We want a hand-cranked pasta machine for home cooks who make fresh pasta every week or two. It has to roll dough into sheets and cut those sheets into two kinds of noodle. Plan on 100,000 a year. It's a mid-priced kitchen product: it should feel solid, but cost matters in every piece.

Sheets should be at least 130 mm wide and even from edge to edge. The cook should be able to go from 2.5 mm thick or more down to 0.6 mm or less, in at least seven repeatable steps. The narrow noodle should be 1.5 to 2.5 mm wide and the broad one 6 to 8 mm. Take 2.5 Nm as the torque for rolling stiff dough and 1.5 Nm for cutting. The hand shouldn't have to push harder than 40 N. Going from rolling to cutting must need no tools.

People will use it on ordinary kitchen tables and worktops, 15 to 40 mm thick, and it mustn't tip or wander while they crank. Afterwards it goes into a cupboard space 240 mm wide, 220 mm deep and 165 mm high, with the handle and whatever holds it to the table taken off. The whole thing should weigh no more than 3.5 kg. It gets brushed clean, never washed, so keep flour and fingers out of the mechanism, and make sure that everything touching the dough is fit for food.

# The design

**What the dough and the hand ask for**

The rated load is 2.5 Nm at the crank. Two equal rollers share it, so about 1.25 Nm crosses the gears. The dough also pushes the rollers apart. Thinning it by 0.5 mm on 12 mm radius rollers gives a contact length of √(12 × 0.5) = 2.4 mm. With half of that as the arm, the push is 1.25 Nm / 1.2 mm, or about 1 kN. This is a rough estimate to be tested, but it shows that the bearings must be stiff and equal at both ends.

**Cutters that come away from the rollers**

Cutters directly under the smooth rollers would cut every pass, yet a sheet needs several passes before it is cut. I therefore put both cutting pairs in a separate head in front. It slides down two steel rails on the sloping front edges of the uprights and lifts off for brushing.

Cutting can pull the head up with 1.5 Nm / 110 mm = 14 N, and it weighs only about 13 N. An M3 thumb screw therefore goes through the left rail, on the crank's side, into a notch in the head's tongue. Seven turns free the head, and the screw stays in the rail.

Driving the head from the body would need a gear train. The nearest socketed cutter is 59 mm from the driven smooth roller, and the gears would have to find mesh each time the head went on. Instead the crank pulls out and plugs into one of three identical sockets: the smooth roller's, the narrow pair's or the wide pair's. No tool is needed.

**One knob for both ends of the gap**

Two adjusting screws, one at each end, could be set differently and would then roll a wedge. I use one eccentric shaft through the hollow gap roller. Its 10 mm middle is offset 1.25 mm from its end journals, so turning it moves both ends alike.

The knob has nine positions, 22 degrees apart. They give sheets from about 0.5 to 3.0 mm. The steps are about 0.47 mm in the middle of the range and 0.1 mm at its ends.

A 3 mm pin in the knob drops into a 2 mm steel index plate. The dough tries to turn the shaft with at most 1 kN × 1.25 mm = 1.25 Nm, which is 89 N at the pin's 14 mm radius. A 3 mm pull against a spring frees the pin.

**Gears whose centres move**

The roller axes move between about 24.5 and 27 mm apart. I use 12 coarse teeth with a 14.7 mm tip radius. At the widest gap one row has a contact ratio of only 0.7, so it would lose mesh between teeth. Each roller therefore carries two rows, half a pitch apart, and together they reach 1.2. All four gears are the same piece, turned over for the second row.

**Rollers and their bearings**

The smooth rollers are nickel-plated steel tubes, 24 mm across. The driven one is 145.8 mm long and turns on C45 plugs pressed into its ends, which also carry the socket and the gears. The gap roller turns on oil-soaked sintered bronze.

Both axes are held by the left plate and, outside the gears, by the index plate. The right plate has only clearance holes for them. The two bearing holes in each holding plate are reamed in one jig, so that the spacing matches at both ends.

**Cutting and peeling**

The cutters are 18 mm across with 3 mm deep grooves, on axes 17 mm apart, so the lands enter the grooves by 1 mm and shear the dough. The narrow pair makes 72 strips of 2 mm and the wide pair 22 of 6.6 mm. Stainless combs lie in the grooves and lift the strips out. The cutters run in split acetal bushes that snap into the plates.

Spring-steel scrapers, 0.25 mm thick, peel the sheet off the smooth rollers. It drops onto the base behind an apron and leaves at the back.

**Crank length against the table clamp**

The clamp's arm enters through the left cover and bears on the bar that the base screws into. Its top is 22.2 mm above the table. The drive axis is at 97.5 mm and the crank rod is 7 mm thick, so an 85 mm crank turning above the clamp would strike it. One of 62 mm would clear it by about 10 mm but need 2.5 Nm / 62 mm = 40.3 N, and perhaps 49 to 58 N with bearing friction (1 kN on each roller, coefficient 0.05 to 0.1).

The crank is therefore 110 mm long, and its rod passes 5.5 mm outside the clamp's back. That takes 2.5 Nm / 110 mm = 23 N, or 28 to 33 N with friction. The grip dips 25 mm below the table top, beyond the table's edge.

The grip's middle is 96 mm out from the socket's closed bore, so 33 N bends the rod with 3.2 Nm. Together with the torque this makes about 140 MPa at the pin hole, under half the yield of cold-drawn bolt steel. The hole's notch and fatigue aren't in this sum and must be worked out. The socket takes about 200 N at the rod's tip and 240 N at the bore's mouth, which is little for C45.

The 33 N, at the top of the turn 207.5 mm above the table, tip the machine with 6.8 Nm. Turning the M8 clamp screw with 1 Nm gives about 1 / (0.2 × 0.008) = 625 N. With the feet 50 mm to either side, this resists 31 Nm. Pressed down, the grip tips it endways about the left feet with 33 N × 87 mm = 2.9 Nm; clamp and weight resist about 7 Nm.

**Making 100,000 a year**

Press tools pay at this volume. The covers are drawn from 0.5 mm stainless steel with 4 mm edge radii, and the base from 0.8 mm. The four side plates are 1.2 mm steel, drawn with a stiffening rim and pierced afterwards.

Guides, guards and apron are folded strips with tabs, so they need no screws. A punched slot should be no narrower than the plate is thick, and the tabs are only 0.5 mm. I set those slots askew, so that each grips its tab by two opposite corners. The scrapers' slots lie straight, which leaves the blades free to flex.

Rollers, plugs, shaft and thumb screw are turned. The gears are pressed and sintered, which asks for straight outlines. The knob is die-cast zinc; its cap, the grip, the cutters' bushes and the clamp's wing and pad are injection moulded.

Base and cover screws, nuts, cutter rods, standoffs, retaining clips, the index pin, the crank's spring pin, washers and the shim are bought in standard sizes.

**Order of assembly**

Plugs and bronze bearings are pressed into the rollers first. The right plate takes the rollers and gears, then the index plate with its tie bolts and eccentric shaft. Spacer tubes go over the bolts, and guides, apron and scrapers stand in the right plate while the left one goes on, led by the tapered tabs. Two nuts close the body.

Nut bars, base and foot strips follow, then covers and knob. The cutter head is built the same way round two rods and slides onto its rails, where the thumb screw locks it. The crank and clamp come last.

**Check against the brief**

- Sheet width: met, 145.8 mm on the shorter roller, for 130.
- Thickness and steps: met, about 0.5 to 3.0 mm in nine settings, for 0.6 to 2.5 in seven. Evenness across the sheet is to be tested.
- Noodles: met, 2 and 6.6 mm, for 1.5 to 2.5 and 6 to 8.
- Hand force, at most 40 N: 14 N for cutting, met. Rolling is met by calculation: 23 N before bearing friction, 33 N with the most friction (58 N × 62 mm / 110 mm). That friction is a guess, so the force must be measured.
- Changeover without tools: met.
- Tables: thickness met, 10 to 46 mm for 15 to 40. The clamp's wing needs 41 mm free under the edge; whether worktops overhang that far must be asked of the buyer.
- Staying put: tipping is met by calculation; creeping on a smooth top is to be tested.
- Cupboard: met, about 215 × 199 × 148 mm, within 240 × 220 × 165.
- Mass: met, about 3.1 kg with crank and clamp, under 3.5.
- Flour and fingers: the covers keep fingers off the gears, met. At the feed opening a finger can reach the smooth rollers, missed. The cutters' feed slots, about 7 and 6 mm wide, lie only about 8 mm above the nips, where ISO 13857 asks for 20 and 10 mm: missed, so their guards must be raised or the slots narrowed. Fine flour creeping in through the tab slots is to be tested. Cleaning with a brush and food contact are to be tested.
- Cost: not costed; this must be done before release.

There are weak spots, and all stay open. The feed opening over the smooth rollers is about 30 mm wide, so it takes a lump of dough but also a finger; the rollers stop when the hand stops. A fixed guard must narrow it to a slot through which no finger reaches the rollers; slot and distance have to be worked out together, with a way for the brush to reach the rollers, and the cook must flatten the lump first. If the thumb screw is left undone, only the cutter head's weight and the wedging of its tongues in the rails hold it down, and this needs testing with the crank pulled upward. The 14 N pull beats the 13 N weight, so a catch that closes by itself must replace the screw. A cook who overtightens the clamp can bend the foot strip, by my estimate at a little under 1 kN. That takes only about 1.6 Nm at the wing, so the strip must be stiffened.

The model that follows doesn't have the guard over the feed opening or these other changes yet, and I hold its release for them.

design.py (build123d, millimetres) builds the pieces and their assembly, and ends with product, the parts list, where each made piece names the folder of its shop programs. Its other words: bodies: what moves as one, the first standing still; joins: how the copies of a body hold; joints: a tree, each at 0 in the pose drawn; after: joints that move first; holds_by: the pair that keeps a setting, or hand, or load; loose: taken away before the rest moves; stops: copies that meet at the end of a range; couples: gears, screws, belts and cables; followers: pushed along until they touch; springs: their two ends; order: each copy with the way it comes from, and how far; show: about six seconds of the product at work; stands: false if it is held, hung or bolted down; mounted: what a wall, door or bench holds; comes_out: pulls right out; pushed: stays until it is moved on; bends: pressed aside as the other moves; yearly: how many are made in a year; spec: the ratings, loads, sizes and flows of such a product. Part 1 of 2:

FILE: design.py
"""Hand-cranked pasta machine with a slide-on double cutter and a table clamp.

Pieces that lie across the machine are drawn in the side view: their X is the machine's y, their Y its z,
and their Z runs along the rollers toward the knob. Side pieces have Z = 0 on the inner face of their plate.
"""
from collections import namedtuple
from math import acos, asin, atan2, cos, degrees, hypot, radians, sin, sqrt, tan

from build123d import *


def polar(r, angle, about=(0, 0)):
    return about[0] + r * cos(radians(angle)), about[1] + r * sin(radians(angle))


# Base
BASE_L, BASE_W, BASE_TOP, BASE_H, BASE_T = 208, 130, 10, 7, 0.8
BASE_CORNER, BASE_EDGE, BASE_FLARE = 17, 4, 32
SCREW_X, SCREW_Y, SCREW_D, SCREW_HOLE = 82.5, 14, 4, 4.5  # M4 base screws
BAR_L, BAR_W, BAR_H = 38, 8, 5  # nut bars for the base screws
FOOT_X, FOOT_Y, FOOT_D, FOOT_H, FOOT_NECK, FOOT_BARB = 90, 50, 23, 4, 7, 9  # studs of the feet
STRIP_X, STRIP_W, STRIP_T, STRIP_END, STRIP_CORNER = 86, 24, 3, 57.5, 5  # foot strips

# Uprights
HALF = 75
PLATE_T, PLATE_R, PLATE_RIM, PLATE_FOOT = 1.2, 2, 7, 11.5
COVER_T, COVER_R, COVER_PLAY, SEAM = 0.5, 4, 0.25, 5
PLATE_INSET = COVER_T + COVER_PLAY
BODY_FACE, CUTTER_FACE = 14.5, 12.5
CREASE_Z, CREASE_DEPTH, CREASE_RUN = 58, 1.5, 4
TOP, LEG_Y, LEG_TAPER, SLOPE = 125, 29.5, 0.07, 27
BROW = (-16.5, TOP)
UP_SLOPE = (0, *polar(1, 90 - SLOPE))
SLOPE_FRAME = Location((*BROW, 0), 90 - SLOPE)  # X up the sloping front edge, Y out of it


def on_slope(along, out=0):
    return polar(out, 180 - SLOPE, polar(along, 90 - SLOPE, BROW))


def body_corners(bottom):
    """Side outline of an upright, as (y, z, radius)."""
    leg = lambda z: LEG_Y - LEG_TAPER * (z - BASE_TOP)
    return [(-leg(bottom), bottom, 6), (leg(bottom), bottom, 6), (leg(72), 72, 8), (60, 72, 8), (72, 84, 8), (72, 111, 6),
            (50, TOP, 6), (*BROW, 6), (*on_slope(-44), 6), (-leg(76), 76, 12)]


# Rails and tongues
RAIL_T, RAIL_R, RAIL_GAP, RAIL_LIFT = 1.5, 1.2, 2.4, 0.2
RAIL_L, RAIL_TO, RAIL_LEG, RAIL_BACK, RAIL_LIP = 32, -6, 14, 6, 1.9
RAIL_FLOOR = RAIL_LIFT + RAIL_T / 2
RAIL_LINE = [(-RAIL_LEG, -RAIL_T / 2), (RAIL_FLOOR, -RAIL_T / 2), (RAIL_FLOOR, RAIL_BACK)]
RAIL_FRAME = SLOPE_FRAME * Pos(RAIL_TO - RAIL_L / 2, 0)
TONGUE_T, TONGUE_R, TONGUE_FROM, TONGUE_TO, TONGUE_LEG, TONGUE_EAR = 2, 1.6, -37, -1, 19, 9.5
TONGUE_PLAY = 0.15
TONGUE_TIP = RAIL_BACK + sqrt(RAIL_GAP ** 2 - TONGUE_T ** 2) / 2 - TONGUE_PLAY
NOSE_L, NOSE_BEVEL = 4, 0.7
NOSE = [(TONGUE_FROM, TONGUE_R + 0.4), (TONGUE_FROM - NOSE_L, TONGUE_R + 0.4), (TONGUE_FROM - NOSE_L, TONGUE_TIP - 1.5), (TONGUE_FROM, TONGUE_TIP)]
TONGUE_MID = RAIL_LIFT + RAIL_T + RAIL_GAP / 2
TONGUE_LINE = [(TONGUE_LEG, -TONGUE_T / 2), (TONGUE_MID, -TONGUE_T / 2), (TONGUE_MID, TONGUE_EAR)]
CUTTER_OFF = 2 * TONGUE_MID + 0.2

# Catch: a thumb screw through the bend of the left rail, into a notch in the tongue
CATCH_D, CATCH_PITCH, CATCH_L, CATCH_NECK, CATCH_HEAD, CATCH_HEAD_L = 3, 0.5, 4.7, 4.5, 12, 7  # M3
CATCH_AT, CATCH_SEAT = RAIL_TO - RAIL_L / 2, RAIL_BACK + RAIL_GAP / 2 + RAIL_T - 0.3  # on a spot face in the bend
CATCH_NECK_L = BODY_FACE + 1.2 - CATCH_SEAT  # keeps the head off the covers
CATCH_FREE, CATCH_OUT = 7, 12  # turns that free the tongue, and that take the screw out

# Side outline of the cutter head
CUTTER_CORNERS = [(-131, 108, 6), (*on_slope(-37, CUTTER_OFF), 6), (*on_slope(8, CUTTER_OFF), 8), (-43, 148, 8), (-110, 145, 7)]

# Smooth rollers: steel tubes with a plug or bush pressed into each end. Both turn in the left plate and the index plate
ROLLER_D, ROLLER_BORE, ROLLER_HALF, GAP_HALF, ROLLER_Z = 24, 20, 72.9, 74.6, 97.5  # the end of the gap roller covers its hole in the right plate
PLUG_D, PLUG_L, PLUG_TIGHT, BRONZE_TIGHT, END_PLAY, EDGE = 20.5, 12, 0.02, 0.05, 0.2, 0.4
MAIN_D, MAIN_BORE, MAIN_SEAT, MAIN_L, MAIN_FLANGE, MAIN_FLANGE_T = 11.88, 12, 15, 3.5, 18, 1.5  # journals of the drive roller, and their bushes
MAIN_CLOSURE = 0.04  # a bush's bore closes by this as it is pressed into its plate
NECK_D, NECK_FLATS, NECK_HOLE = 15, 13.2, 15.8  # the necks carry the gears
SHAFT_D, SHAFT_BORE, SHAFT_END_D, SHAFT_HOLE, SHAFT_FLATS, SHAFT_LEFT = 10, 10.1, 6.9, 7, 5.5, -79
MID_GAP, THROW = 1.7, 1.25  # sheets of 0.5 to 3, drawn at the middle setting
BEARING_PLAY = (MAIN_BORE - MAIN_CLOSURE - MAIN_D + SHAFT_BORE - SHAFT_D + SHAFT_HOLE - SHAFT_END_D) / 2  # the dough parts the rollers by this, at both ends alike
DRIVE = (-10.5, ROLLER_Z)
GAP = (DRIVE[0] + ROLLER_D + MID_GAP - BEARING_PLAY, ROLLER_Z)
SHAFT = (GAP[0], ROLLER_Z - THROW)
SOCKET_X, SOCKET_D, SOCKET_MOUTH, SOCKET_DEPTH, NOTCH_W, NOTCH_DEPTH, SOCKET_HOLE = -87, 7.2, 7.5, 22, 3.5, 5.5, 13.5

# Gears, all 1:1. Each smooth roller has two, boss to boss, which sets their teeth half a pitch apart.
# At the widest gap one row has a contact ratio of 0.7 and the two together 1.2; at the narrowest each has 1.2
Gear = namedtuple("Gear", "teeth root base tip half")  # radii, and half a tooth at the base circle in degrees
ROLLER_GEAR = Gear(12, 9.3, 11.7, 14.7, 7.55)  # a special form near module 2
CUTTER_GEAR = Gear(17, 7.25, 8, 9.5, 5.8)  # module 1
ROW_W, BOSS_D, BOSS_H, SHIM_D = 3, 18.2, 0.4, 16
GEAR_X, GEAR_W, GEAR_PLAY = 77.5, 5, 0.1
CLIP_X = GEAR_X + GEAR_W + 0.2

# Thickness setting: pull the knob, turn it, and let its pin drop into one of nine holes
SETTINGS, STEP, OVERRUN, PULL = 9, 22, 3, 3
SWING = STEP * (SETTINGS - 1) / 2
INDEX_X, INDEX_T, PIN_R, PIN_AT, PIN_D, PIN_L, PIN_HOLE, PIN_SLOT = 85, 2, 14, -45, 3, 10, 3.3, 4.2
SHIM_X = INDEX_X - MAIN_FLANGE_T
ROWS_X, NECK_END = (HALF + PLATE_T + SHIM_X) / 2, SHIM_X - END_PLAY
PIN_TIGHT = 0.03  # the index pin in the knob
POINTER_AT, POINTER_R, POINTER_D, TICK_R, TICK_DEPTH, TICK_L = 145, 25, 2, 0.6, 0.3, 6  # the ticks are read against a small hole in the cover
KNOB_X = HALF + BODY_FACE
KNOB_R, KNOB_BARREL, KNOB_FLARE, KNOB_RIM, KNOB_L, KNOB_LIFT = 19.3, (19.6, 11), 25, 21.2, 18.5, 0.7
KNOB_WALL, KNOB_FLOOR, KNOB_HUB, KNOB_BOSS, KNOB_CATCH = 1.8, 5.5, 11.6, 8, 17.2
SPRING_D, SPRING_WIRE, SPRING_L, SPRING_FREE, SPRING_COILS, SPRING_SEAT = 10, 0.8, 9, 14.5, 3, 3
WASHER_X, WASHER_D, WASHER_T, STUD_D, STUD_L = KNOB_X + SPRING_SEAT + SPRING_L, 15, 1.2, 5, 7.6  # M5 stud
CAP_R, CAP_FACE, CAP_SKIRT, CAP_TOP, CAP_WALL = 22.5, 16.5, 15.6, 21.5, 1.4
CAP_BEADS, CAP_BEAD, BEAD_ARC, PRY_W, PRY_H = 3, 0.2, 20, 5, 0.8

# Cutter rollers
CUTTER_D, CUTTER_ROOT, CUTTER_PITCH, SHEAR_PLAY, PLAIN_END = 18, 12, 17, 0.1, -78.5
JOURNAL_D, BUSH_BORE, BUSH_D, BUSH_L, FLANGE_D, FLANGE_T, BUSH_NECK, BUSH_BARB = 10.9, 11.1, 13, 2.3, 15, 1.8, 1.3, 0.35
BUSH_SLIT = 24  # degrees
SEAT_D, SEAT_FLATS, CLIP_GROOVE, CLIP_W, SEAT_END = 8.9, 7.4, 6, 0.75, 85  # groove for DIN 6799 size 6
Cut = namedtuple("Cut", "strip count front")  # strip width, strips across, axis of the front roller
NARROW, WIDE = Cut(2, 72, (-102, 126)), Cut(6.6, 22, (-65, 121))


def pair(cut):
    return cut.front, (cut.front[0] + CUTTER_PITCH, cut.front[1])


def grooves(cut, first):
    """Middles of a roller's grooves; those of its mate lie between them."""
    return [(k - (cut.count - 1) / 2) * cut.strip for k in range(first, cut.count, 2)]


# Tie bolts of the body, tie rods of the cutter, and cover screws
BODY_RODS, CUTTER_RODS = [(-9, 117), (52, 92)], [(-114.5, 117.5), (-35, 130.5)]
ROD_D, ROD_HOLE, TUBE_D, TUBE_WALL, CUTTER_ROD_L = 5, 5.2, 8, 1.2, 165  # M5
BOLT_L, BOLT_THREAD, BOLT_HEAD, NUT_AF, NUT_H = 170, 14, 1.7, 8, 4.7  # M5
CUTTER_SCREW, STANDOFF_D = (-66, 135), 7.1
LEFT_SCREW, RIGHT_SCREW = (35, 88), polar(12, PIN_AT + 180, SHAFT)

# Table clamp: its arm goes through the left cover and bears on the nut bar; it hugs the base, inside the path of the hand
TABLE, THIN_TABLE, THICK_TABLE = 25, 10, 46  # as set, and the ends of the screw's travel
CLAMP_W, CLAMP_T, CLAMP_R, CLAMP_X, CLAMP_HOLE = 16, 6, 9, -83, (18, 8)
CLAMP_D, CLAMP_PITCH, CLAMP_HEAD_AF, CLAMP_HEAD_H, CLAMP_SUNK = 8, 1.25, 10, 4, 3  # M8
POINT_D, POINT_L, POINT_GROOVE, POINT_FROM, POINT_TO = 6, 7, 5.2, 2.5, 5  # the screw's point, on which the pad swivels
PAD_D, PAD_T, PAD_BOSS, PAD_H, PAD_CATCH = 22, 3, 9, 7.5, 0.2
PAD_SLIT, PAD_FINGER = 1, 4  # width and depth of the cross slit in the pad's boss
WING_SPAN, WING_T, WING_H, WING_HUB = 38, 4, 15, 16
ARM_Z, JAW_Z, BACK_X = BASE_TOP + PLATE_T + BAR_H + CLAMP_T / 2, -THICK_TABLE - PAD_H - CLAMP_T / 2, -BASE_L / 2 - 1 - CLAMP_T / 2
CLAMP_LINE = [(-HALF - PLATE_T - 1, ARM_Z), (BACK_X, ARM_Z), (BACK_X, JAW_Z), (CLAMP_X + CLAMP_W / 2 + 1, JAW_Z)]
CLAMP_L = CLAMP_T / 2 - JAW_Z - THIN_TABLE - PAD_T + CLAMP_SUNK
TABLE_Z = TABLE + PAD_T + CLAMP_L - CLAMP_SUNK + WING_H  # the table top, above the clamp's wing; all other heights count from it

# Folded strips between the plates: middle line, thickness, inner radius, and tabs as (flat, distance along it, width)
Strip = namedtuple("Strip", "line t r tabs")
SLOT_W, SLOT_R, SLOT_PLAY, SLOT_END_PLAY = 1.2, 0.3, 0.05, 0.2  # slots for the tabs
SPAN, TAB_NOSE, TAB_TAPER = HALF - 0.2, 1.5, 0.8  # a tapered nose leads each tab into its slot
TAB_END = HALF + PLATE_T + TAB_NOSE
FRONT_GUIDE = Strip([(-15.8, 119.8), (-14.2, 123), (-4.5, 123), (-1.5, 108)], 0.5, 1.5, [(2, 5.5, 3), (2, 11, 3)])
REAR_GUIDE = Strip([(30.5, 108.5), (27.5, 113.5), (48.5, 124), (68, 110), (68, 98), (62, 98)], 0.5, 1.5, [(1, 8, 6), (3, 6, 6)])
APRON = Strip([(-15.5, 84.5), (-19, 83), (-19, 10.5), (-12, 10.5)], 0.5, 1, [(1, 29, 8), (1, 59, 8)])
FRONT_GUARD = Strip([(-112, 112.3), (-122, 112.3), (-124.5, 115.5), (-108.5, 143.5), (-97, 136.5)], 0.5, 1.5, [(0, 5, 4), (3, 10, 4)])
MIDDLE_GUARD = Strip([(-90, 136.5), (-77, 141), (-61, 141), (-59.5, 132)], 0.5, 1.5, [(0, 6, 6), (1, 4, 3)])
REAR_GUARD = Strip([(-53.5, 132), (-38, 138.5), (-27, 132.5)], 0.5, 1.5, [(0, 6, 6), (1, 7, 5)])
# Scrapers and combs are drawn about the axis of the front roller of their pair
# Each is a channel, which doesn't twist: a blade, a foot under the roller, and a flange that turns the free edge up and out of reach
SCRAPER_T, SCRAPER_BITE, SCRAPER_PRELOAD = 0.25, 0.1, 6  # the roller lies inside the blade's bend, so bending it further presses it on
SCRAPER_TIP = polar(ROLLER_D / 2 + SCRAPER_T / 2 - SCRAPER_BITE, -35)
SCRAPER_ROOT = polar(18, -113, SCRAPER_TIP)
SCRAPER_HEEL = polar(10, 180, SCRAPER_ROOT)
SCRAPER = Strip([SCRAPER_TIP, SCRAPER_ROOT, SCRAPER_HEEL, polar(7.5, 90, SCRAPER_HEEL)], SCRAPER_T, 1.2, [(1, 5, 3), (0, 14.8, 3), (2, 5, 3)])
COMB_T, TOOTH_L, TOOTH_PLAY = 0.6, 7, 0.25
COMB_TIP = polar(CUTTER_ROOT / 2 + COMB_T / 2 + 0.1, -28)
COMB_ROOT = polar(13, -108, COMB_TIP)
COMB_HEEL = polar(8.5, 180, COMB_ROOT)
COMB = Strip([COMB_TIP, COMB_ROOT, COMB_HEEL, polar(7, 90, COMB_HEEL)], COMB_T, 0.8, [(1, 5.2, 3), (0, 9.8, 3)])

# Crank: it stands in the drive roller, and is moved to the front roller of either cutting pair to cut
CRANK_D, CRANK_R, CRANK_BEND, CRANK_X, CRANK_LEAN = 7, 110, 9, -120, 4  # the rod passes outside the clamp's back
GRIP_AXIS = polar(CRANK_R, 90 - CRANK_LEAN, DRIVE)
CRANK_TIP, LUG_X, LUG_L = -66, -83.3, 12  # the tip in the socket and its cross pin
GRIP_X = CRANK_X - CRANK_BEND + 1.7  # the start of the bend is the grip's inner stop
GRIP_L, GRIP_NOSE, GRIP_SHOULDER, GRIP_R, GRIP_BELLY, GRIP_END = 100, 7.5, (10.6, 11), 12.5, 40, 11.8
GRIP_BORE, GRIP_SLEEVE, GRIP_HOLLOW = 7.2, 32, [(9.1, GRIP_L), (8.4, GRIP_BELLY), (8.1, 14), (7.2, 5)]
RIB_T, RIB_R, RIB_L = 1.5, 8.8, 25  # four ribs stay the sleeve
FLUTES, FLUTE_AT, FLUTE_R, FLUTE_DEPTH = 4, 65, 12, 1.5
KEEPER_X, KEEPER_D, KEEPER_T, KEEPER_BITE = GRIP_X - GRIP_SLEEVE - 0.3, 15, 1.3, 0.09
CRANK_END, CRANK_CHAMFER = KEEPER_X - 5, 0.5

MIN_Z = (Align.CENTER, Align.CENTER, Align.MIN)


def outline(corners, inset=0):
    with BuildSketch() as sketch:
        Polygon(*[c[:2] for c in corners], align=None)
        for x, y, r in corners:
            fillet(sketch.vertices().sort_by_distance((x, y, 0))[0], r)
        if inset:
            offset(amount=-inset)
    return sketch.sketch


def band(line, t, r):
    """Section of a bent strip."""
    with BuildSketch() as sketch:
        with BuildLine():
            FilletPolyline(*line, radius=r + t / 2)
        trace(line_width=t)
    return sketch.sketch


def turned(*points):
    with BuildPart() as part:
        with BuildSketch(Plane.XZ):
            Polygon(*points, align=None)
        revolve(axis=Axis.Z)
    return part.part


def flatted(d, flats):
    with BuildSketch() as sketch:
        Circle(d / 2)
        Rectangle(flats, d, mode=Mode.INTERSECT)
    return sketch.sketch


def handed(part, side):
    return part if side > 0 else part.mirror(Plane.XY)


def base_form(inset=0):
    with BuildPart() as form:
        shrink = inset / cos(radians(BASE_FLARE))
        with BuildSketch():
            RectangleRounded(BASE_L - 2 * shrink, BASE_W - 2 * shrink, BASE_CORNER - shrink)
        extrude(amount=BASE_H - inset, taper=BASE_FLARE)
        fillet(form.edges().group_by(Axis.Z)[-1], BASE_EDGE - inset)
    return form.part


def make_base():
    with BuildPart() as base:
        add(base_form())
        add(base_form(BASE_T), mode=Mode.SUBTRACT)
        with GridLocations(2 * SCREW_X, 2 * SCREW_Y, 2, 2):
            Hole(SCREW_HOLE / 2)
    return base.part


STRIP_HIGH, STRIP_LOW = BASE_TOP - BASE_T - STRIP_T / 2, FOOT_H + STRIP_T / 2
STRIP_HALF = [(25, STRIP_HIGH), (31, STRIP_LOW), (STRIP_END, STRIP_LOW)]
FOOT_STRIP = Strip([(-y, z) for y, z in STRIP_HALF[::-1]] + STRIP_HALF, STRIP_T, STRIP_T, [])


def make_foot_strip():
    with BuildPart() as strip:
        extrude(band(*FOOT_STRIP[:3]), STRIP_W / 2, both=True)
        with BuildSketch(Plane.XZ):
            RectangleRounded(2 * STRIP_END, STRIP_W, STRIP_CORNER)
            with Locations((0, SCREW_X - STRIP_X)), GridLocations(2 * SCREW_Y, 0, 2, 1):
                Circle(SCREW_HOLE / 2, mode=Mode.SUBTRACT)
            with Locations((0, FOOT_X - STRIP_X)), GridLocations(2 * FOOT_Y, 0, 2, 1):
                Circle(FOOT_NECK / 2, mode=Mode.SUBTRACT)
        extrude(amount=BASE_TOP, both=True, mode=Mode.INTERSECT)
    return strip.part


def make_foot():
    barb = FOOT_H + STRIP_T
    return turned((0, 0), (FOOT_D / 2 - 1, 0), (FOOT_D / 2, 1), (FOOT_D / 2, FOOT_H), (FOOT_NECK / 2, FOOT_H), (FOOT_NECK / 2, barb),
                  (FOOT_BARB / 2, barb), (FOOT_BARB / 2, barb + 0.6), (FOOT_NECK / 2 - 0.2, barb + 1.9), (0, barb + 1.9))


def make_nut_bar():
    """Lies on the foot of a side plate, tapped for two base screws."""
    with BuildPart() as bar:
        Box(BAR_W, BAR_L, BAR_H, align=MIN_Z)
        with GridLocations(0, 2 * SCREW_Y, 1, 2):
            Hole(SCREW_D / 2)
    return bar.part


def tab_places(strip):
    """Each tab's place in the side view, X along its flat, and its width."""
    for flat, along, width in strip.tabs:
        (x0, y0), (x1, y1) = strip.line[flat:flat + 2]
        angle = degrees(atan2(y1 - y0, x1 - x0))
        yield Location((*polar(along, angle, (x0, y0)), 0), angle), width


def tab_outline(width):
    half, shoulder = width / 2, TAB_END - TAB_NOSE
    side = [(half - TAB_TAPER, -TAB_END), (half, -shoulder), (half, shoulder), (half - TAB_TAPER, TAB_END)]
    return side + [(-u, -v) for u, v in side]


def slots(strip, askew=True):
    """A punched slot is wider than the tab is thick, so it lies askew and holds the tab by two opposite corners.
    A scraper's three slots lie straight: they hold its tabs by the edges, and leave the blade free to flex."""
    skew = lambda width: degrees(asin((SLOT_W - SLOT_PLAY) / hypot(width, strip.t)) - atan2(strip.t, width)) if askew else 0
    return [(place * Rot(0, 0, skew(width)), width + SLOT_END_PLAY) for place, width in tab_places(strip)]


def slot_pair(places, front, rear):
    """Slots for two copies of a strip that face each other across a nip."""
    return [(Pos(*front) * p, w) for p, w in places] + [(Pos(*rear) * Rot(0, 180, 0) * p * Rot(0, 180, 0), w) for p, w in places]


def folded(strip):
    with BuildPart() as part:
        extrude(band(*strip[:3]), SPAN, both=True)
        for place, width in tab_places(strip):
            with BuildSketch(Plane(place * Rot(90, 0, 0))):
                Polygon(*tab_outline(width), align=None)
            extrude(amount=strip.t / 2, both=True)
    return part.part


def make_front_guide():
    return folded(FRONT_GUIDE)


def make_rear_guide():
    return folded(REAR_GUIDE)


def make_apron():
    return folded(APRON)


def make_scraper():
    return folded(SCRAPER)


def make_front_guard():
    return folded(FRONT_GUARD)


def make_middle_guard():
    return folded(MIDDLE_GUARD)


def make_rear_guard():
    return folded(REAR_GUARD)


def comb(cut):
    """Its teeth lie in the grooves of a roller and lift the strips out."""
    along = Vector(COMB_ROOT) - Vector(COMB_TIP)
    blade = Plane((*COMB_TIP, 0), x_dir=along, z_dir=along.cross(Vector(0, 0, 1)))
    with BuildPart() as part:
        add(folded(COMB))
        with BuildSketch(blade):
            Rectangle(2 * TOOTH_L, 2 * HALF)
            with Locations(*[(0, z) for z in grooves(cut, 0)]):
                Rectangle(2 * TOOTH_L, cut.strip + SHEAR_PLAY - 2 * TOOTH_PLAY, mode=Mode.SUBTRACT)
        extrude(amount=COMB.t, both=True, mode=Mode.SUBTRACT)
    return part.part


def make_narrow_comb():
    return comb(NARROW)


def make_wide_comb():
    return comb(WIDE)


def plate_form(corners, inset=0):
    """The solid that the outside of a drawn plate encloses, or with inset its inside."""
    with BuildPart() as form:
        with BuildSketch(Plane.XY.offset(inset)):
            add(outline(corners, PLATE_INSET + inset))
        extrude(amount=PLATE_FOOT - inset)
        fillet(form.edges().group_by(Axis.Z)[0], PLATE_R + PLATE_T - inset)
    return form.part

def plate(corners, holes, tab_slots, foot=False):
    with BuildPart() as part:
        add(plate_form(corners))
        add(plate_form(corners, PLATE_T), mode=Mode.SUBTRACT)
        with BuildSketch(Plane.XY.offset(PLATE_RIM)):
            Rectangle(400, 400)
            if foot:
                with Locations((0, BASE_TOP)):
                    Rectangle(BAR_L + 2, 4 * PLATE_T, mode=Mode.SUBTRACT)
        extrude(amount=PLATE_FOOT, mode=Mode.SUBTRACT)
        with BuildSketch():
            for centre, d in holes:
                with Locations(centre):
                    Circle(d / 2)
            for place, length in tab_slots:
                with Locations(place):
                    RectangleRounded(length, SLOT_W, SLOT_R)
        extrude(amount=PLATE_RIM, mode=Mode.SUBTRACT)
        if foot:
            with Locations(Plane.XZ.offset(-BASE_TOP)), Locations((0, SCREW_X - HALF)), GridLocations(2 * SCREW_Y, 0, 2, 1):
                Hole(SCREW_HOLE / 2, 2 * PLATE_T)
    return part.part


PLATE_CORNERS, COVER_CORNERS = body_corners(BASE_TOP - PLATE_INSET), body_corners(0)
BODY_SLOTS = slots(FRONT_GUIDE) + slots(REAR_GUIDE) + slots(APRON) + slot_pair(slots(SCRAPER, askew=False), DRIVE, GAP)
BEARING_HOLES, ROD_HOLES = [(DRIVE, MAIN_SEAT), (SHAFT, SHAFT_HOLE)], [(p, ROD_HOLE) for p in BODY_RODS]
LEFT_HOLES, RIGHT_HOLES = ROD_HOLES + [(LEFT_SCREW, STANDOFF_D)], ROD_HOLES + [(DRIVE, NECK_HOLE), (SHAFT, NECK_HOLE + 2 * THROW)]

CUTTER_SLOTS = slots(FRONT_GUARD) + slots(MIDDLE_GUARD) + slots(REAR_GUARD) + slot_pair(slots(COMB), *pair(NARROW)) + slot_pair(slots(COMB), *pair(WIDE))
CUTTER_AXES = [*pair(NARROW), *pair(WIDE)]
CUTTER_HOLES = [(p, BUSH_D) for p in CUTTER_AXES] + [(p, ROD_HOLE) for p in CUTTER_RODS] + [(CUTTER_SCREW, STANDOFF_D)]


def make_left_plate():
    return handed(plate(PLATE_CORNERS, BEARING_HOLES + LEFT_HOLES, BODY_SLOTS, foot=True), -1)


def make_right_plate():
    return plate(PLATE_CORNERS, RIGHT_HOLES, BODY_SLOTS, foot=True)


def make_left_cutter_plate():
    return handed(make_right_cutter_plate(), -1)


def make_right_cutter_plate():
    return plate(CUTTER_CORNERS, CUTTER_HOLES, CUTTER_SLOTS)


def cover_form(corners, face, inset=0):
    """The solid that the outside of a cover encloses, or with inset its inside. Below the crease the face steps in."""
    with BuildPart() as form:
        with BuildSketch(Plane.XY.offset(SEAM)):
            add(outline(corners, inset))
        extrude(amount=face - SEAM - inset)
        if min(c[1] for c in corners) < CREASE_Z:
            high, low = face - inset, face - CREASE_DEPTH - inset
            z = CREASE_Z + inset * tan(atan2(CREASE_DEPTH, CREASE_RUN) / 2)
            with BuildSketch(Plane.YZ):
                add(outline([(-20, low, 1), (z - CREASE_RUN, low, 5 + inset), (z, high, 5 - inset), (TOP + 20, high, 1), (TOP + 20, 30, 1), (-20, 30, 1)]))
            extrude(amount=100, both=True, mode=Mode.SUBTRACT)
        walls = [f for f in form.faces() if abs(f.normal_at().Z) < 0.01]
        fillet([e for f in walls for e in f.edges() if e.bounding_box().min.Z > SEAM + 1], COVER_R - inset)
    return form.part


def cover(corners, face, holes):
    with BuildPart() as part:
        add(cover_form(corners, face))
        add(cover_form(corners, face, COVER_T), mode=Mode.SUBTRACT)
        split(bisect_by=Plane.XZ.offset(-BASE_TOP - COVER_PLAY), keep=Keep.BOTTOM)
        with BuildSketch():
            for centre, d in holes:
                with Locations(centre):
                    Circle(d / 2)
        extrude(amount=face, mode=Mode.SUBTRACT)
    return part.part


LEFT_COVER_HOLES = [(DRIVE, SOCKET_HOLE), (LEFT_SCREW, SCREW_HOLE)]
RIGHT_COVER_HOLES = [(SHAFT, KNOB_HUB + 1.4), (RIGHT_SCREW, SCREW_HOLE), (polar(POINTER_R, POINTER_AT, SHAFT), POINTER_D)]
RIGHT_CUTTER_COVER_HOLES = [(CUTTER_SCREW, SCREW_HOLE)]
LEFT_CUTTER_COVER_HOLES = RIGHT_CUTTER_COVER_HOLES + [(cut.front, SOCKET_HOLE) for cut in (NARROW, WIDE)]


def clamp_window():
    with BuildSketch() as window:
        with Locations((0, ARM_Z + 0.3)):
            RectangleRounded(*CLAMP_HOLE, 2)
    return window.sketch


def pin_window():
    """The index pin swings in this slot, and its ends stop the knob a little past the first and last holes."""
    reach = SWING + OVERRUN - degrees((PIN_SLOT - PIN_D) / 2 / PIN_R)
    with BuildSketch() as window:
        with BuildLine():
            arc = CenterArc(SHAFT, PIN_R, PIN_AT - reach, 2 * reach)
        SlotArc(arc, PIN_SLOT)
    return window.sketch


def make_left_cover():
    with BuildPart() as part:
        add(cover(COVER_CORNERS, BODY_FACE, LEFT_COVER_HOLES))
        extrude(clamp_window(), BODY_FACE, mode=Mode.SUBTRACT)
    return handed(part.part, -1)


def make_right_cover():
    with BuildPart() as part:
        add(cover(COVER_CORNERS, BODY_FACE, RIGHT_COVER_HOLES))
        extrude(pin_window(), BODY_FACE, dir=(0, 0, 1), mode=Mode.SUBTRACT)
    return part.part


def make_left_cutter_cover():
    return handed(cover(CUTTER_CORNERS, CUTTER_FACE, LEFT_CUTTER_COVER_HOLES), -1)


def make_right_cutter_cover():
    return cover(CUTTER_CORNERS, CUTTER_FACE, RIGHT_CUTTER_COVER_HOLES)


def seen_from(frame, point):
    """A point of the side view in a frame's own X and Y."""
    return tuple((frame.inverse() * Pos(*point)).position)[:2]


# Notches in the legs clear a bush, the spacer tubes, and the last cutter and its comb
TUBE_NOTCH = seen_from(RAIL_FRAME, BODY_RODS[0])
RAIL_NOTCHES = [((0, seen_from(RAIL_FRAME, DRIVE)[1]), MAIN_FLANGE + 1)] + [((s * TUBE_NOTCH[0], TUBE_NOTCH[1]), TUBE_D + 1) for s in (-1, 1)]
LAST_COMB = (CUTTER_AXES[-1][0] - (COMB_ROOT[0] + COMB_HEEL[0]) / 2, CUTTER_AXES[-1][1] + COMB_HEEL[1] + 3.5)
TONGUE_NOTCHES = [(seen_from(SLOPE_FRAME, CUTTER_RODS[1]), TUBE_D + 1), (seen_from(SLOPE_FRAME, CUTTER_AXES[-1]), CUTTER_D + 1), (seen_from(SLOPE_FRAME, LAST_COMB), 12.5)]


def make_rail():
    """A leg that is welded to the plate, and a channel for the cutter's tongue. X runs up the slope; it serves either side."""
    lip = RAIL_FLOOR + RAIL_T + RAIL_GAP
    with BuildPart() as rail:
        with BuildSketch(Plane.YZ):
            with BuildLine():
                FilletPolyline(*RAIL_LINE, radius=RAIL_R + RAIL_T / 2)
                TangentArc(RAIL_LINE[-1], (lip, RAIL_BACK), tangent=(0, 1))
                Line((lip, RAIL_BACK), (lip, RAIL_LIP))
            trace(line_width=RAIL_T)
        extrude(amount=RAIL_L / 2, both=True)
        for place, d in RAIL_NOTCHES:
            with Locations(place):
                Cylinder(d / 2, 3 * RAIL_T, mode=Mode.SUBTRACT)
        for r, z in (CATCH_D / 2, CATCH_SEAT - CATCH_L - 0.2), (CATCH_NECK / 2 + 0.25, CATCH_SEAT):
            with Locations((0, TONGUE_MID, z)):
                Cylinder(r, 2 * RAIL_BACK, align=MIN_Z, mode=Mode.SUBTRACT)
    return rail.part


def make_right_tongue():
    """Its leg is welded to the cutter plate. The ear at its top rests on the end of the rail."""
    with BuildPart() as tongue:
        with BuildSketch(Plane.YZ.offset(TONGUE_FROM)):
            add(band(TONGUE_LINE, TONGUE_T, TONGUE_R))
        extrude(amount=TONGUE_TO - TONGUE_FROM, dir=(1, 0, 0))
        with Locations((TONGUE_FROM, 0, TONGUE_TIP)):
            Box(RAIL_TO - TONGUE_FROM, TONGUE_LEG, TONGUE_EAR, align=Align.MIN, mode=Mode.SUBTRACT)
        with BuildSketch(Plane.XZ.offset(-TONGUE_MID)):
            Polygon(*NOSE, align=None)
        extrude(amount=TONGUE_T / 2, both=True)
        with BuildSketch(Plane.XY.offset(TONGUE_R)), Locations((TONGUE_FROM - NOSE_L, TONGUE_MID)):
            for s in (-1, 1):
                Polygon((0, s * (TONGUE_T / 2 - NOSE_BEVEL)), (NOSE_L, s * TONGUE_T / 2), (0, s * TONGUE_T / 2), align=None)
        extrude(amount=TONGUE_TIP, dir=(0, 0, 1), mode=Mode.SUBTRACT)
        for place, d in TONGUE_NOTCHES:
            with Locations(place):
                Cylinder(d / 2, 3 * TONGUE_T, mode=Mode.SUBTRACT)
        with Locations((CATCH_AT, TONGUE_MID, CATCH_SEAT - CATCH_L - 0.3)):
            Box(CATCH_D + 0.5, 2 * TONGUE_T, TONGUE_EAR, align=MIN_Z, mode=Mode.SUBTRACT)
    return tongue.part


def make_left_tongue():
    return handed(make_right_tongue(), -1)


def make_catch_screw():
    """Z = 0 on the rail's spot face. The head is knurled."""
    r, neck, head, top = CATCH_D / 2, CATCH_NECK / 2, CATCH_HEAD / 2, CATCH_NECK_L + CATCH_HEAD_L
    return turned((0, -CATCH_L), (r - 0.3, -CATCH_L), (r, 0.3 - CATCH_L), (r, 0), (neck, 0), (neck, CATCH_NECK_L), (head - 0.5, CATCH_NECK_L),
                  (head, CATCH_NECK_L + 0.5), (head, top - 0.5), (head - 0.5, top), (0, top))


def tube(d, bore, length):
    with BuildPart() as part:
        Cylinder(d / 2, length, align=MIN_Z)
        Hole(bore / 2)
    return part.part


SLEEVE_L = INDEX_X - HALF - PLATE_T


def make_spacer_tube():
    return tube(TUBE_D, TUBE_D - 2 * TUBE_WALL, 2 * HALF)


def hexagon(height, across=NUT_AF):
    """A nut or bolt head, chamfered on top."""
    r = across / 2
    with BuildPart() as part:
        with BuildSketch():
            RegularPolygon(r, 6, major_radius=False)
        extrude(amount=height)
        add(turned((0, 0), (1.175 * r, 0), (1.175 * r, height - 0.5), (r, height), (0, height)), mode=Mode.INTERSECT)
    return part.part


def stud(length):
    r = ROD_D / 2
    return turned((0, 0), (r, 0), (r, 0.5 - length), (r - 0.5, -length), (0, -length))


def make_tie_bolt():
    """Draws index plate, sleeve, both side plates and spacer tube together."""
    with BuildPart() as bolt:
        add(hexagon(BOLT_HEAD))
        add(stud(BOLT_L))
    return bolt.part


def make_sleeve():
    return tube(TUBE_D, TUBE_D - 2 * TUBE_WALL, SLEEVE_L)


INDEX_CORNERS = [(-2, 77, 6), (33, 77, 8), (58, 86, 5), (58, 98, 5), (30, 116, 10), (-6, 122.5, 3), (-14, 122.5, 5), (-23.5, 103, 8), (-23.5, 88, 8)]
INDEX_HOLES = ROD_HOLES + [(RIGHT_SCREW, STANDOFF_D)]
SETTING_HOLES = [(polar(PIN_R, PIN_AT - SWING + k * STEP, SHAFT), PIN_HOLE) for k in range(SETTINGS)]


def make_index_plate():
    """Carries both the drive roller and the eccentric shaft outside the gears, so it alone sets the gap at this end; it has a hole for each setting."""
    with BuildPart() as part:
        with BuildSketch():
            add(outline(INDEX_CORNERS))
            for centre, d in BEARING_HOLES + INDEX_HOLES + SETTING_HOLES:
                with Locations(centre):
                    Circle(d / 2, mode=Mode.SUBTRACT)
        extrude(amount=INDEX_T)
    return part.part


def bush_ring():
    r, bore = BUSH_D / 2, BUSH_BORE / 2
    return turned((bore, -FLANGE_T), (FLANGE_D / 2, -FLANGE_T), (FLANGE_D / 2, 0), (r, 0), (r, BUSH_NECK), (r + BUSH_BARB, BUSH_NECK),
                  (r + BUSH_BARB, BUSH_NECK + 0.2), (r - 0.1, BUSH_L), (bore, BUSH_L))


def make_bush():
    """A split ring, which closes as its barb snaps through the plate. The journal holds it open, and the roller's shoulder shuts the flange in."""
    with BuildPart() as bush:
        add(bush_ring())
        with BuildSketch():
            Polygon((0, 0), *[polar(FLANGE_D, 180 + s * BUSH_SLIT / 2) for s in (-1, 1)], align=None)
        extrude(amount=BUSH_L, both=True, mode=Mode.SUBTRACT)
    return bush.part


def socket_room():
    """The crank's socket. Its mouth is wider, so that the crank leans on the closed bore behind the notches."""
    with BuildPart() as room:
        for r, end in (SOCKET_D / 2, SOCKET_X + SOCKET_DEPTH), (SOCKET_MOUTH / 2, SOCKET_X + NOTCH_DEPTH):
            add(turned((0, SOCKET_X), (r, SOCKET_X), (r, end), (0, end + r * tan(radians(20)))))
        with Locations((0, 0, SOCKET_X)):
            Box(NOTCH_W, SOCKET_HOLE, NOTCH_DEPTH, align=MIN_Z)
    return room.part


def roller(socket):
    """A cutter's blank with two journals, a flatted gear seat on the right and, if it takes the crank, a socket on the left."""
    left, r, j, s, g = SOCKET_X if socket else PLAIN_END, CUTTER_D / 2, JOURNAL_D / 2, SEAT_D / 2, CLIP_GROOVE / 2
    with BuildPart() as part:
        add(turned((0, left), (j - EDGE, left), (j, left + EDGE), (j, -ROLLER_HALF), (r, -ROLLER_HALF), (r, ROLLER_HALF), (j, ROLLER_HALF),
                   (j, GEAR_X), (s, GEAR_X), (s, CLIP_X), (g, CLIP_X), (g, CLIP_X + CLIP_W), (s, CLIP_X + CLIP_W), (s, SEAT_END - EDGE), (s - EDGE, SEAT_END), (0, SEAT_END)))
        with Locations((0, 0, GEAR_X)), GridLocations(SEAT_FLATS + 2, 0, 2, 1):
            Box(2, SEAT_D, SEAT_END - GEAR_X, align=MIN_Z, mode=Mode.SUBTRACT)
        if socket:
            add(socket_room(), mode=Mode.SUBTRACT)
    return part.part


def cutter_roller(cut, front):
    """The lands of one roller run in the grooves of its mate, and their square edges shear the dough. The outermost groove is open to the end."""
    spans = [[z - (cut.strip + SHEAR_PLAY) / 2, z + (cut.strip + SHEAR_PLAY) / 2] for z in grooves(cut, 0 if front else 1)]
    if front:
        spans[0][0] = -ROLLER_HALF
    else:
        spans[-1][1] = ROLLER_HALF
    with BuildPart() as part:
        add(roller(front))
        with BuildSketch(Plane.XZ):
            for a, b in spans:
                with Locations((CUTTER_ROOT / 2, a)):
                    Rectangle(CUTTER_D, b - a, align=Align.MIN)
        revolve(axis=Axis.Z, mode=Mode.SUBTRACT)
    return part.part


def make_narrow_drive_cutter():
    return cutter_roller(NARROW, True)


def make_narrow_cutter():
    return cutter_roller(NARROW, False)


def make_wide_drive_cutter():
    return cutter_roller(WIDE, True)


def make_wide_cutter():
    return cutter_roller(WIDE, False)


def roller_tube(half):
    with BuildPart() as part:
        Cylinder(ROLLER_D / 2, 2 * half)
        Hole(ROLLER_BORE / 2)
        with Locations((0, 0, half), Location((0, 0, -half), (180, 0, 0))):
            CounterSinkHole(PLUG_D / 2, PLUG_D / 2 + EDGE, PLUG_L + 1, 90)
    return part.part


def make_drive_roller():
    return roller_tube(ROLLER_HALF)


def make_gap_roller():
    return roller_tube(GAP_HALF)


# The knurled plugs of the drive roller, as (diameter, x) from the journal's end inward
COLLAR_X, MAIN_END, NECK_FROM = END_PLAY + MAIN_FLANGE_T - HALF, INDEX_X + MAIN_L, HALF + PLATE_T - END_PLAY
PLUG_BODY = [(PLUG_D + PLUG_TIGHT, ROLLER_HALF), (PLUG_D + PLUG_TIGHT, ROLLER_HALF - PLUG_L)]
SOCKET_PLUG = [(MAIN_D - 2 * EDGE, SOCKET_X), (MAIN_D, SOCKET_X + EDGE), (MAIN_D, COLLAR_X), (MAIN_FLANGE - 1, COLLAR_X), (MAIN_FLANGE - 1, -ROLLER_HALF),
               *[(d, -x) for d, x in PLUG_BODY]]
GEAR_PLUG = [(MAIN_D - 2 * EDGE, MAIN_END), (MAIN_D, MAIN_END - EDGE), (MAIN_D, NECK_END), (NECK_D, NECK_END), (NECK_D, ROLLER_HALF), *PLUG_BODY]


def plug(profile):
    return turned((0, profile[0][1]), *[(d / 2, x) for d, x in profile], (0, profile[-1][1]))


def make_socket_plug():
    with BuildPart() as part:
        add(plug(SOCKET_PLUG))
        add(socket_room(), mode=Mode.SUBTRACT)
    return part.part


def make_gear_plug():
    with BuildPart() as part:
        add(plug(GEAR_PLUG))
        with Locations((0, 0, NECK_FROM)), GridLocations(NECK_FLATS + 2, 0, 2, 1):
            Box(2, NECK_D, NECK_END - NECK_FROM, align=MIN_Z, mode=Mode.SUBTRACT)
    return part.part


def make_journal_bush():
    """Z = 0 on its plate; the roller shuts the flange in."""
    r, bore, flange = (MAIN_SEAT + BRONZE_TIGHT) / 2, MAIN_BORE / 2, MAIN_FLANGE / 2
    return turned((bore, -MAIN_L), (r, -MAIN_L), (r, 0), (flange, 0), (flange, MAIN_FLANGE_T), (bore, MAIN_FLANGE_T))


BUSH_X = HALF - END_PLAY


def make_roller_bush():
    return tube(PLUG_D + BRONZE_TIGHT, SHAFT_BORE, PLUG_L)


def make_roller_hub():
    """The gap roller's right bearing, with a neck that carries the gears outside the plate."""
    with BuildPart() as hub:
        add(make_roller_bush())
        extrude(flatted(NECK_D, NECK_FLATS), BUSH_X - NECK_END)
        Hole(SHAFT_BORE / 2)
    return hub.part


SHAFT_FROM, SHAFT_TO, FLATS_FROM = -HALF + 0.7, INDEX_X - 0.1, INDEX_X + INDEX_T

def make_eccentric_shaft():
    r, tip, end = SHAFT_END_D / 2, STUD_D / 2, WASHER_X + STUD_L
    with BuildPart() as shaft:
        add(turned((0, SHAFT_LEFT), (r - EDGE, SHAFT_LEFT), (r, SHAFT_LEFT + EDGE), (r, WASHER_X), (tip, WASHER_X), (tip, end - EDGE), (tip - EDGE, end), (0, end)))
        with Locations((0, THROW, SHAFT_FROM)):
            Cylinder(SHAFT_D / 2, SHAFT_TO - SHAFT_FROM, align=MIN_Z)
        with Locations((0, 0, FLATS_FROM)), GridLocations(SHAFT_FLATS + 2, 0, 2, 1):
            Box(2, SHAFT_END_D, WASHER_X - FLATS_FROM, align=MIN_Z, mode=Mode.SUBTRACT)
    return shaft.part


def gear_outline(gear, phase=0):
    """Involute teeth with radial flanks below the base circle; a tooth stands at the angle phase."""
    half = lambda r: gear.half - degrees(sqrt((r / gear.base) ** 2 - 1) - acos(gear.base / r))
    radii = [gear.base + (gear.tip - gear.base) * f for f in (0, 0.1, 0.3, 0.6, 1)]
    pitch = 360 / gear.teeth
    with BuildSketch() as sketch:
        with BuildLine():
            for a in [phase + k * pitch for k in range(gear.teeth)]:
                rise, fall = [[polar(r, a + s * half(r)) for r in radii] for s in (-1, 1)]
                root = [polar(gear.root + 0.5, a + gear.half), polar(gear.root, a + pitch / 2), polar(gear.root + 0.5, a + pitch - gear.half)]
                Line(polar(gear.root + 0.5, a - gear.half), rise[0])
                Spline(*rise)
                Line(rise[-1], fall[-1])
                Spline(*fall)
                Line(fall[0], root[0])
                ThreePointArc(*root)
        make_face()
    return sketch.sketch


def seat_bore(d, flats):
    return flatted(d + GEAR_PLAY, flats + GEAR_PLAY)


def make_cutter_gear():
    with BuildPart() as part:
        extrude(gear_outline(CUTTER_GEAR), GEAR_W, dir=(0, 0, 1))
        extrude(seat_bore(SEAT_D, SEAT_FLATS), GEAR_W, mode=Mode.SUBTRACT)
    return part.part


ROW_PHASE = 360 / ROLLER_GEAR.teeth / 4


def make_drive_gear():
    """Its teeth stand a quarter pitch off the flats, so a gear that is turned over stands half a pitch off its neighbour."""
    with BuildPart() as part:
        extrude(gear_outline(ROLLER_GEAR, ROW_PHASE), ROW_W, dir=(0, 0, 1))
        with Locations((0, 0, -BOSS_H)):
            Cylinder(BOSS_D / 2, BOSS_H, align=MIN_Z)
        extrude(seat_bore(NECK_D, NECK_FLATS), ROW_W, both=True, mode=Mode.SUBTRACT)
    return part.part

def knob_casting():
    """Z = 0 on the cover's face. The hub seats on the index plate, and the collar round the spring ends the pull at the washer."""
    under, seat, collar = KNOB_FLOOR - KNOB_WALL, FLATS_FROM - KNOB_X, SPRING_SEAT + SPRING_L - PULL
    hub, well, inner, step = KNOB_HUB / 2, SPRING_D / 2 + 0.5, KNOB_R - KNOB_WALL, SPRING_SEAT - KNOB_WALL
    with BuildPart() as knob:
        with BuildSketch(Plane.XZ) as section:
            with BuildLine():
                Polyline(KNOB_BARREL, (KNOB_R, KNOB_LIFT), (inner + 0.2, KNOB_LIFT), (inner, under), (well + 1.8, under), (well + 1.6, step),
                         (hub, step), (hub - 0.3, seat), (0, seat), (0, SPRING_SEAT),
                         (well, SPRING_SEAT), (well + 0.2, collar), (well + 1.6, collar), (well + 1.8, KNOB_FLOOR), (inner, KNOB_FLOOR), (inner + 0.4, KNOB_BARREL[1] + 1),
                         (KNOB_RIM - KNOB_WALL, KNOB_L), (KNOB_RIM, KNOB_L), (KNOB_RIM, KNOB_CATCH), (KNOB_RIM - 0.6, KNOB_CATCH - 0.4))
                RadiusArc((KNOB_RIM - 0.6, KNOB_CATCH - 0.4), KNOB_BARREL, -KNOB_FLARE)
            make_face()
            for corner in [(inner, under), (well + 1.8, under), (hub, step), (well, SPRING_SEAT), (well + 1.8, KNOB_FLOOR), (inner, KNOB_FLOOR)]:
                fillet(section.vertices().sort_by_distance(corner)[0], 0.4)
        revolve(axis=Axis.Z)
        with Locations((*polar(PIN_R, PIN_AT), KNOB_LIFT + 0.2)):
            Cone(KNOB_BOSS / 2, KNOB_BOSS / 2 + 0.2, under - KNOB_LIFT, align=MIN_Z)
            Cone(PIN_D / 2 - 0.2, PIN_D / 2 - 0.4, KNOB_FLOOR, align=MIN_Z, mode=Mode.SUBTRACT)
        with BuildSketch(Plane.XY.offset(seat)):
            add(flatted(SHAFT_END_D + 0.1, SHAFT_FLATS + 0.1))
        extrude(amount=SPRING_SEAT - seat, taper=-0.6, mode=Mode.SUBTRACT)
        with PolarLocations(KNOB_R + TICK_R - TICK_DEPTH, SETTINGS, POINTER_AT - SWING, 2 * SWING, endpoint=True):
            Cone(TICK_R, TICK_R - 0.1, TICK_L, align=MIN_Z, mode=Mode.SUBTRACT)
    return knob.part


def make_knob():
    with BuildPart() as knob:
        add(knob_casting())
        with Locations(polar(PIN_R, PIN_AT)):
            Hole((PIN_D - PIN_TIGHT) / 2)
    return knob.part


def make_knob_cap():
    """Three short beads snap behind the knob's rim; a blade in the notch underneath lifts it off."""
    r, bead = KNOB_RIM + 0.05, KNOB_RIM - CAP_BEAD
    with BuildPart() as cap:
        add(turned((0, CAP_TOP), (CAP_FACE, CAP_TOP), (CAP_R - 0.1, KNOB_L + 0.9), (CAP_R, CAP_SKIRT), (r, CAP_SKIRT),
                   (r, KNOB_L), (KNOB_RIM - 1, KNOB_L), (CAP_FACE - 0.3, CAP_TOP - CAP_WALL), (0, CAP_TOP - CAP_WALL)))
        fillet(cap.edges().filter_by(GeomType.CIRCLE).filter_by(lambda e: e.radius > CAP_FACE - 0.1 and e.center().Z > KNOB_L + 0.5), 1)
        for k in range(CAP_BEADS):
            with BuildSketch(Plane.XZ.rotated((0, 0, k * 360 / CAP_BEADS))):
                Polygon((r, CAP_SKIRT + 0.3), (r + 0.3, KNOB_CATCH - 0.5), (r, KNOB_CATCH), (bead, KNOB_CATCH - 0.35), (bead, KNOB_CATCH - 0.65), align=None)
            revolve(axis=Axis.Z, revolution_arc=BEAD_ARC)
        with Locations((0, -KNOB_RIM, CAP_SKIRT)):
            Box(PRY_W, 4 * CAP_WALL, PRY_H, align=MIN_Z, mode=Mode.SUBTRACT)
    return cap.part


def make_knob_spring():
    return tube(SPRING_D, SPRING_D - 2 * SPRING_WIRE, SPRING_L)


def make_crank():
    """Z as in the machine, on the axis of its socket. A cross pin near the tip drives the socket's notches."""
    with BuildPart() as crank:
        with BuildLine():
            FilletPolyline((0, 0, CRANK_TIP), (0, 0, CRANK_X), (0, CRANK_R, CRANK_X), (0, CRANK_R, CRANK_END), radius=CRANK_BEND)
        with BuildSketch(Plane.XY.offset(CRANK_TIP)):
            Circle(CRANK_D / 2)
        sweep()
        chamfer(crank.edges().group_by(Axis.Z)[0] + crank.edges().group_by(Axis.Z)[-1], CRANK_CHAMFER)
        with Locations(Plane.XZ), Locations((0, LUG_X)):
            Hole(PIN_D / 2, CRANK_D)
    return crank.part


def make_grip():
    """Z = 0 at the nose. The sleeve inside it runs on the crank."""
    bore = GRIP_BORE / 2
    with BuildPart() as grip:
        with BuildSketch(Plane.XZ):
            with BuildLine():
                RadiusArc((GRIP_NOSE, 0), GRIP_SHOULDER, -33)
                RadiusArc(GRIP_SHOULDER, (GRIP_R, GRIP_BELLY), -400)
                Line((GRIP_R, GRIP_BELLY), (GRIP_END, GRIP_L - 2))
                RadiusArc((GRIP_END, GRIP_L - 2), (GRIP_END - 1.3, GRIP_L), -2.2)
                Polyline((GRIP_END - 1.3, GRIP_L), *GRIP_HOLLOW, (bore + 2.1, GRIP_HOLLOW[-1][1]), (bore + 1.6, GRIP_SLEEVE),
                         (bore, GRIP_SLEEVE), (bore + 0.3, 0), (GRIP_NOSE, 0))
            make_face()
        revolve(axis=Axis.Z)
        with BuildSketch(Plane.XY.offset(GRIP_HOLLOW[-1][1])), PolarLocations(bore + 1, 4):
            Rectangle(RIB_R - bore - 1, RIB_T, align=(Align.MIN, Align.CENTER))
        extrude(amount=RIB_L, taper=0.6)
        lean = degrees(atan2(GRIP_R - GRIP_END + FLUTE_DEPTH, GRIP_L - GRIP_BELLY))
        with PolarLocations(GRIP_R + FLUTE_R + 0.05, FLUTES, FLUTE_AT), Locations(Location((0, 0, GRIP_BELLY), (0, -lean, 0))):
            Cylinder(FLUTE_R, GRIP_L, align=MIN_Z, mode=Mode.SUBTRACT)
    return grip.part


def make_clamp_frame():
    """X is the machine's x, and Y its z."""
    with BuildPart() as frame:
        extrude(band(CLAMP_LINE, CLAMP_T, CLAMP_R), CLAMP_W / 2, both=True)
        with Locations(Plane.XZ.offset(-JAW_Z)), Locations((CLAMP_X, 0)):
            Cylinder(CLAMP_D / 2, CLAMP_T, mode=Mode.SUBTRACT)
    return frame.part


def make_clamp_screw():
    """Z = 0 under the head."""
    r, point, groove, tip = CLAMP_D / 2, POINT_D / 2, POINT_GROOVE / 2, -CLAMP_L
    with BuildPart() as screw:
        add(hexagon(CLAMP_HEAD_H, CLAMP_HEAD_AF))
        add(turned((0, 0), (r, 0), (r, tip + POINT_L), (point, tip + POINT_L), (point, tip + POINT_TO),
                   (groove, tip + POINT_TO), (groove, tip + POINT_FROM), (point, tip + POINT_FROM), (point, tip + 1), (point - 0.5, tip), (0, tip)))
    return screw.part


def wing_form():
    with BuildPart() as form:
        with BuildSketch(Plane.XY.offset(-CLAMP_SUNK)):
            SlotOverall(WING_SPAN, WING_T, rotation=90)
        extrude(amount=WING_H, taper=1.5)
        fillet(form.edges().group_by(Axis.Z)[-1], 1)
        with Locations((0, 0, -CLAMP_SUNK)):
            Cone(WING_HUB / 2, WING_HUB / 2 - 0.4, CLAMP_HEAD_H + 2 * CLAMP_SUNK, align=MIN_Z)
    return form.part


def make_clamp_wing():
    """Moulded over the screw's head."""
    with BuildPart() as wing:
        add(wing_form())
        add(make_clamp_screw(), mode=Mode.SUBTRACT)
    return wing.part


def make_clamp_pad():
    """Z = 0 on the table. Its boss is slit into four fingers, whose lips snap into the groove of the screw's point."""
    bore, lip, boss, catch = POINT_D / 2 + 0.05, POINT_D / 2 - PAD_CATCH, PAD_BOSS / 2, PAD_T + POINT_FROM + 0.2
    half, floor = PAD_SLIT / 2, PAD_H - PAD_FINGER
    slit = outline([(-half, floor, 0.4), (half, floor, 0.4), (half + 0.1, PAD_H + 1, 0.4), (-half - 0.1, PAD_H + 1, 0.4)])
    with BuildPart() as pad:
        add(turned((0, 0), (PAD_D / 2, 0), (PAD_D / 2 - 0.2, PAD_T - 1), (boss + 0.6, PAD_T), (boss + 0.1, PAD_T + 0.5), (boss, PAD_H), (bore, PAD_H),
                   (lip, catch + 0.8), (lip, catch + 0.3), (bore, catch), (bore, PAD_T), (0, PAD_T)))
        with BuildSketch(Plane.XZ, Plane.YZ):
            add(slit)
        extrude(amount=PAD_D / 2, both=True, mode=Mode.SUBTRACT)
    return pad.part


def pan_screw(length):
    """M4 pan head screw with a cross recess."""
    r = SCREW_D / 2
    with BuildPart() as screw:
        add(turned((0, -length), (r - 0.5, -length), (r, 0.5 - length), (r, 0), (4, 0), (4, 3.1), (0, 3.1)))
        fillet(screw.edges().group_by(Axis.Z)[-1], 1.7)
        with Locations((0, 0, 1.2)), PolarLocations(0, 2, 0, 180):
            Box(4.2, 0.9, 3, align=MIN_Z, mode=Mode.SUBTRACT)
    return screw.part


def hex_nut(nylon=False):
    with BuildPart() as nut:
        add(hexagon(NUT_H))
        if nylon:
            add(turned((0, NUT_H), (3.75, NUT_H), (3.2, 6.2), (0, 6.2)))
        Hole(ROD_D / 2)
    return nut.part


def e_clip():
    with BuildPart() as clip:
        add(tube(12, CLIP_GROOVE, 0.7))
        with Locations((0, 6)):
            Box(5.2, 12, 2, mode=Mode.SUBTRACT)
    return clip.part


def dowel(d, length):
    return turned((0, 0), (d / 2 - 0.3, 0), (d / 2, 0.3), (d / 2, length - 0.3), (d / 2 - 0.3, length), (0, length))


def point(x, y, z):
    return x, y, TABLE_Z + z


def at(x, yz=(0, 0), side=1, turn=0):
    """Place in the machine for a piece drawn in the side view; side = -1 turns it end for end."""
    return Pos(point(x, *yz)) * Plane.YZ.location * Rot(0, 0, turn) * Rot(0, 90 - 90 * side, 0)
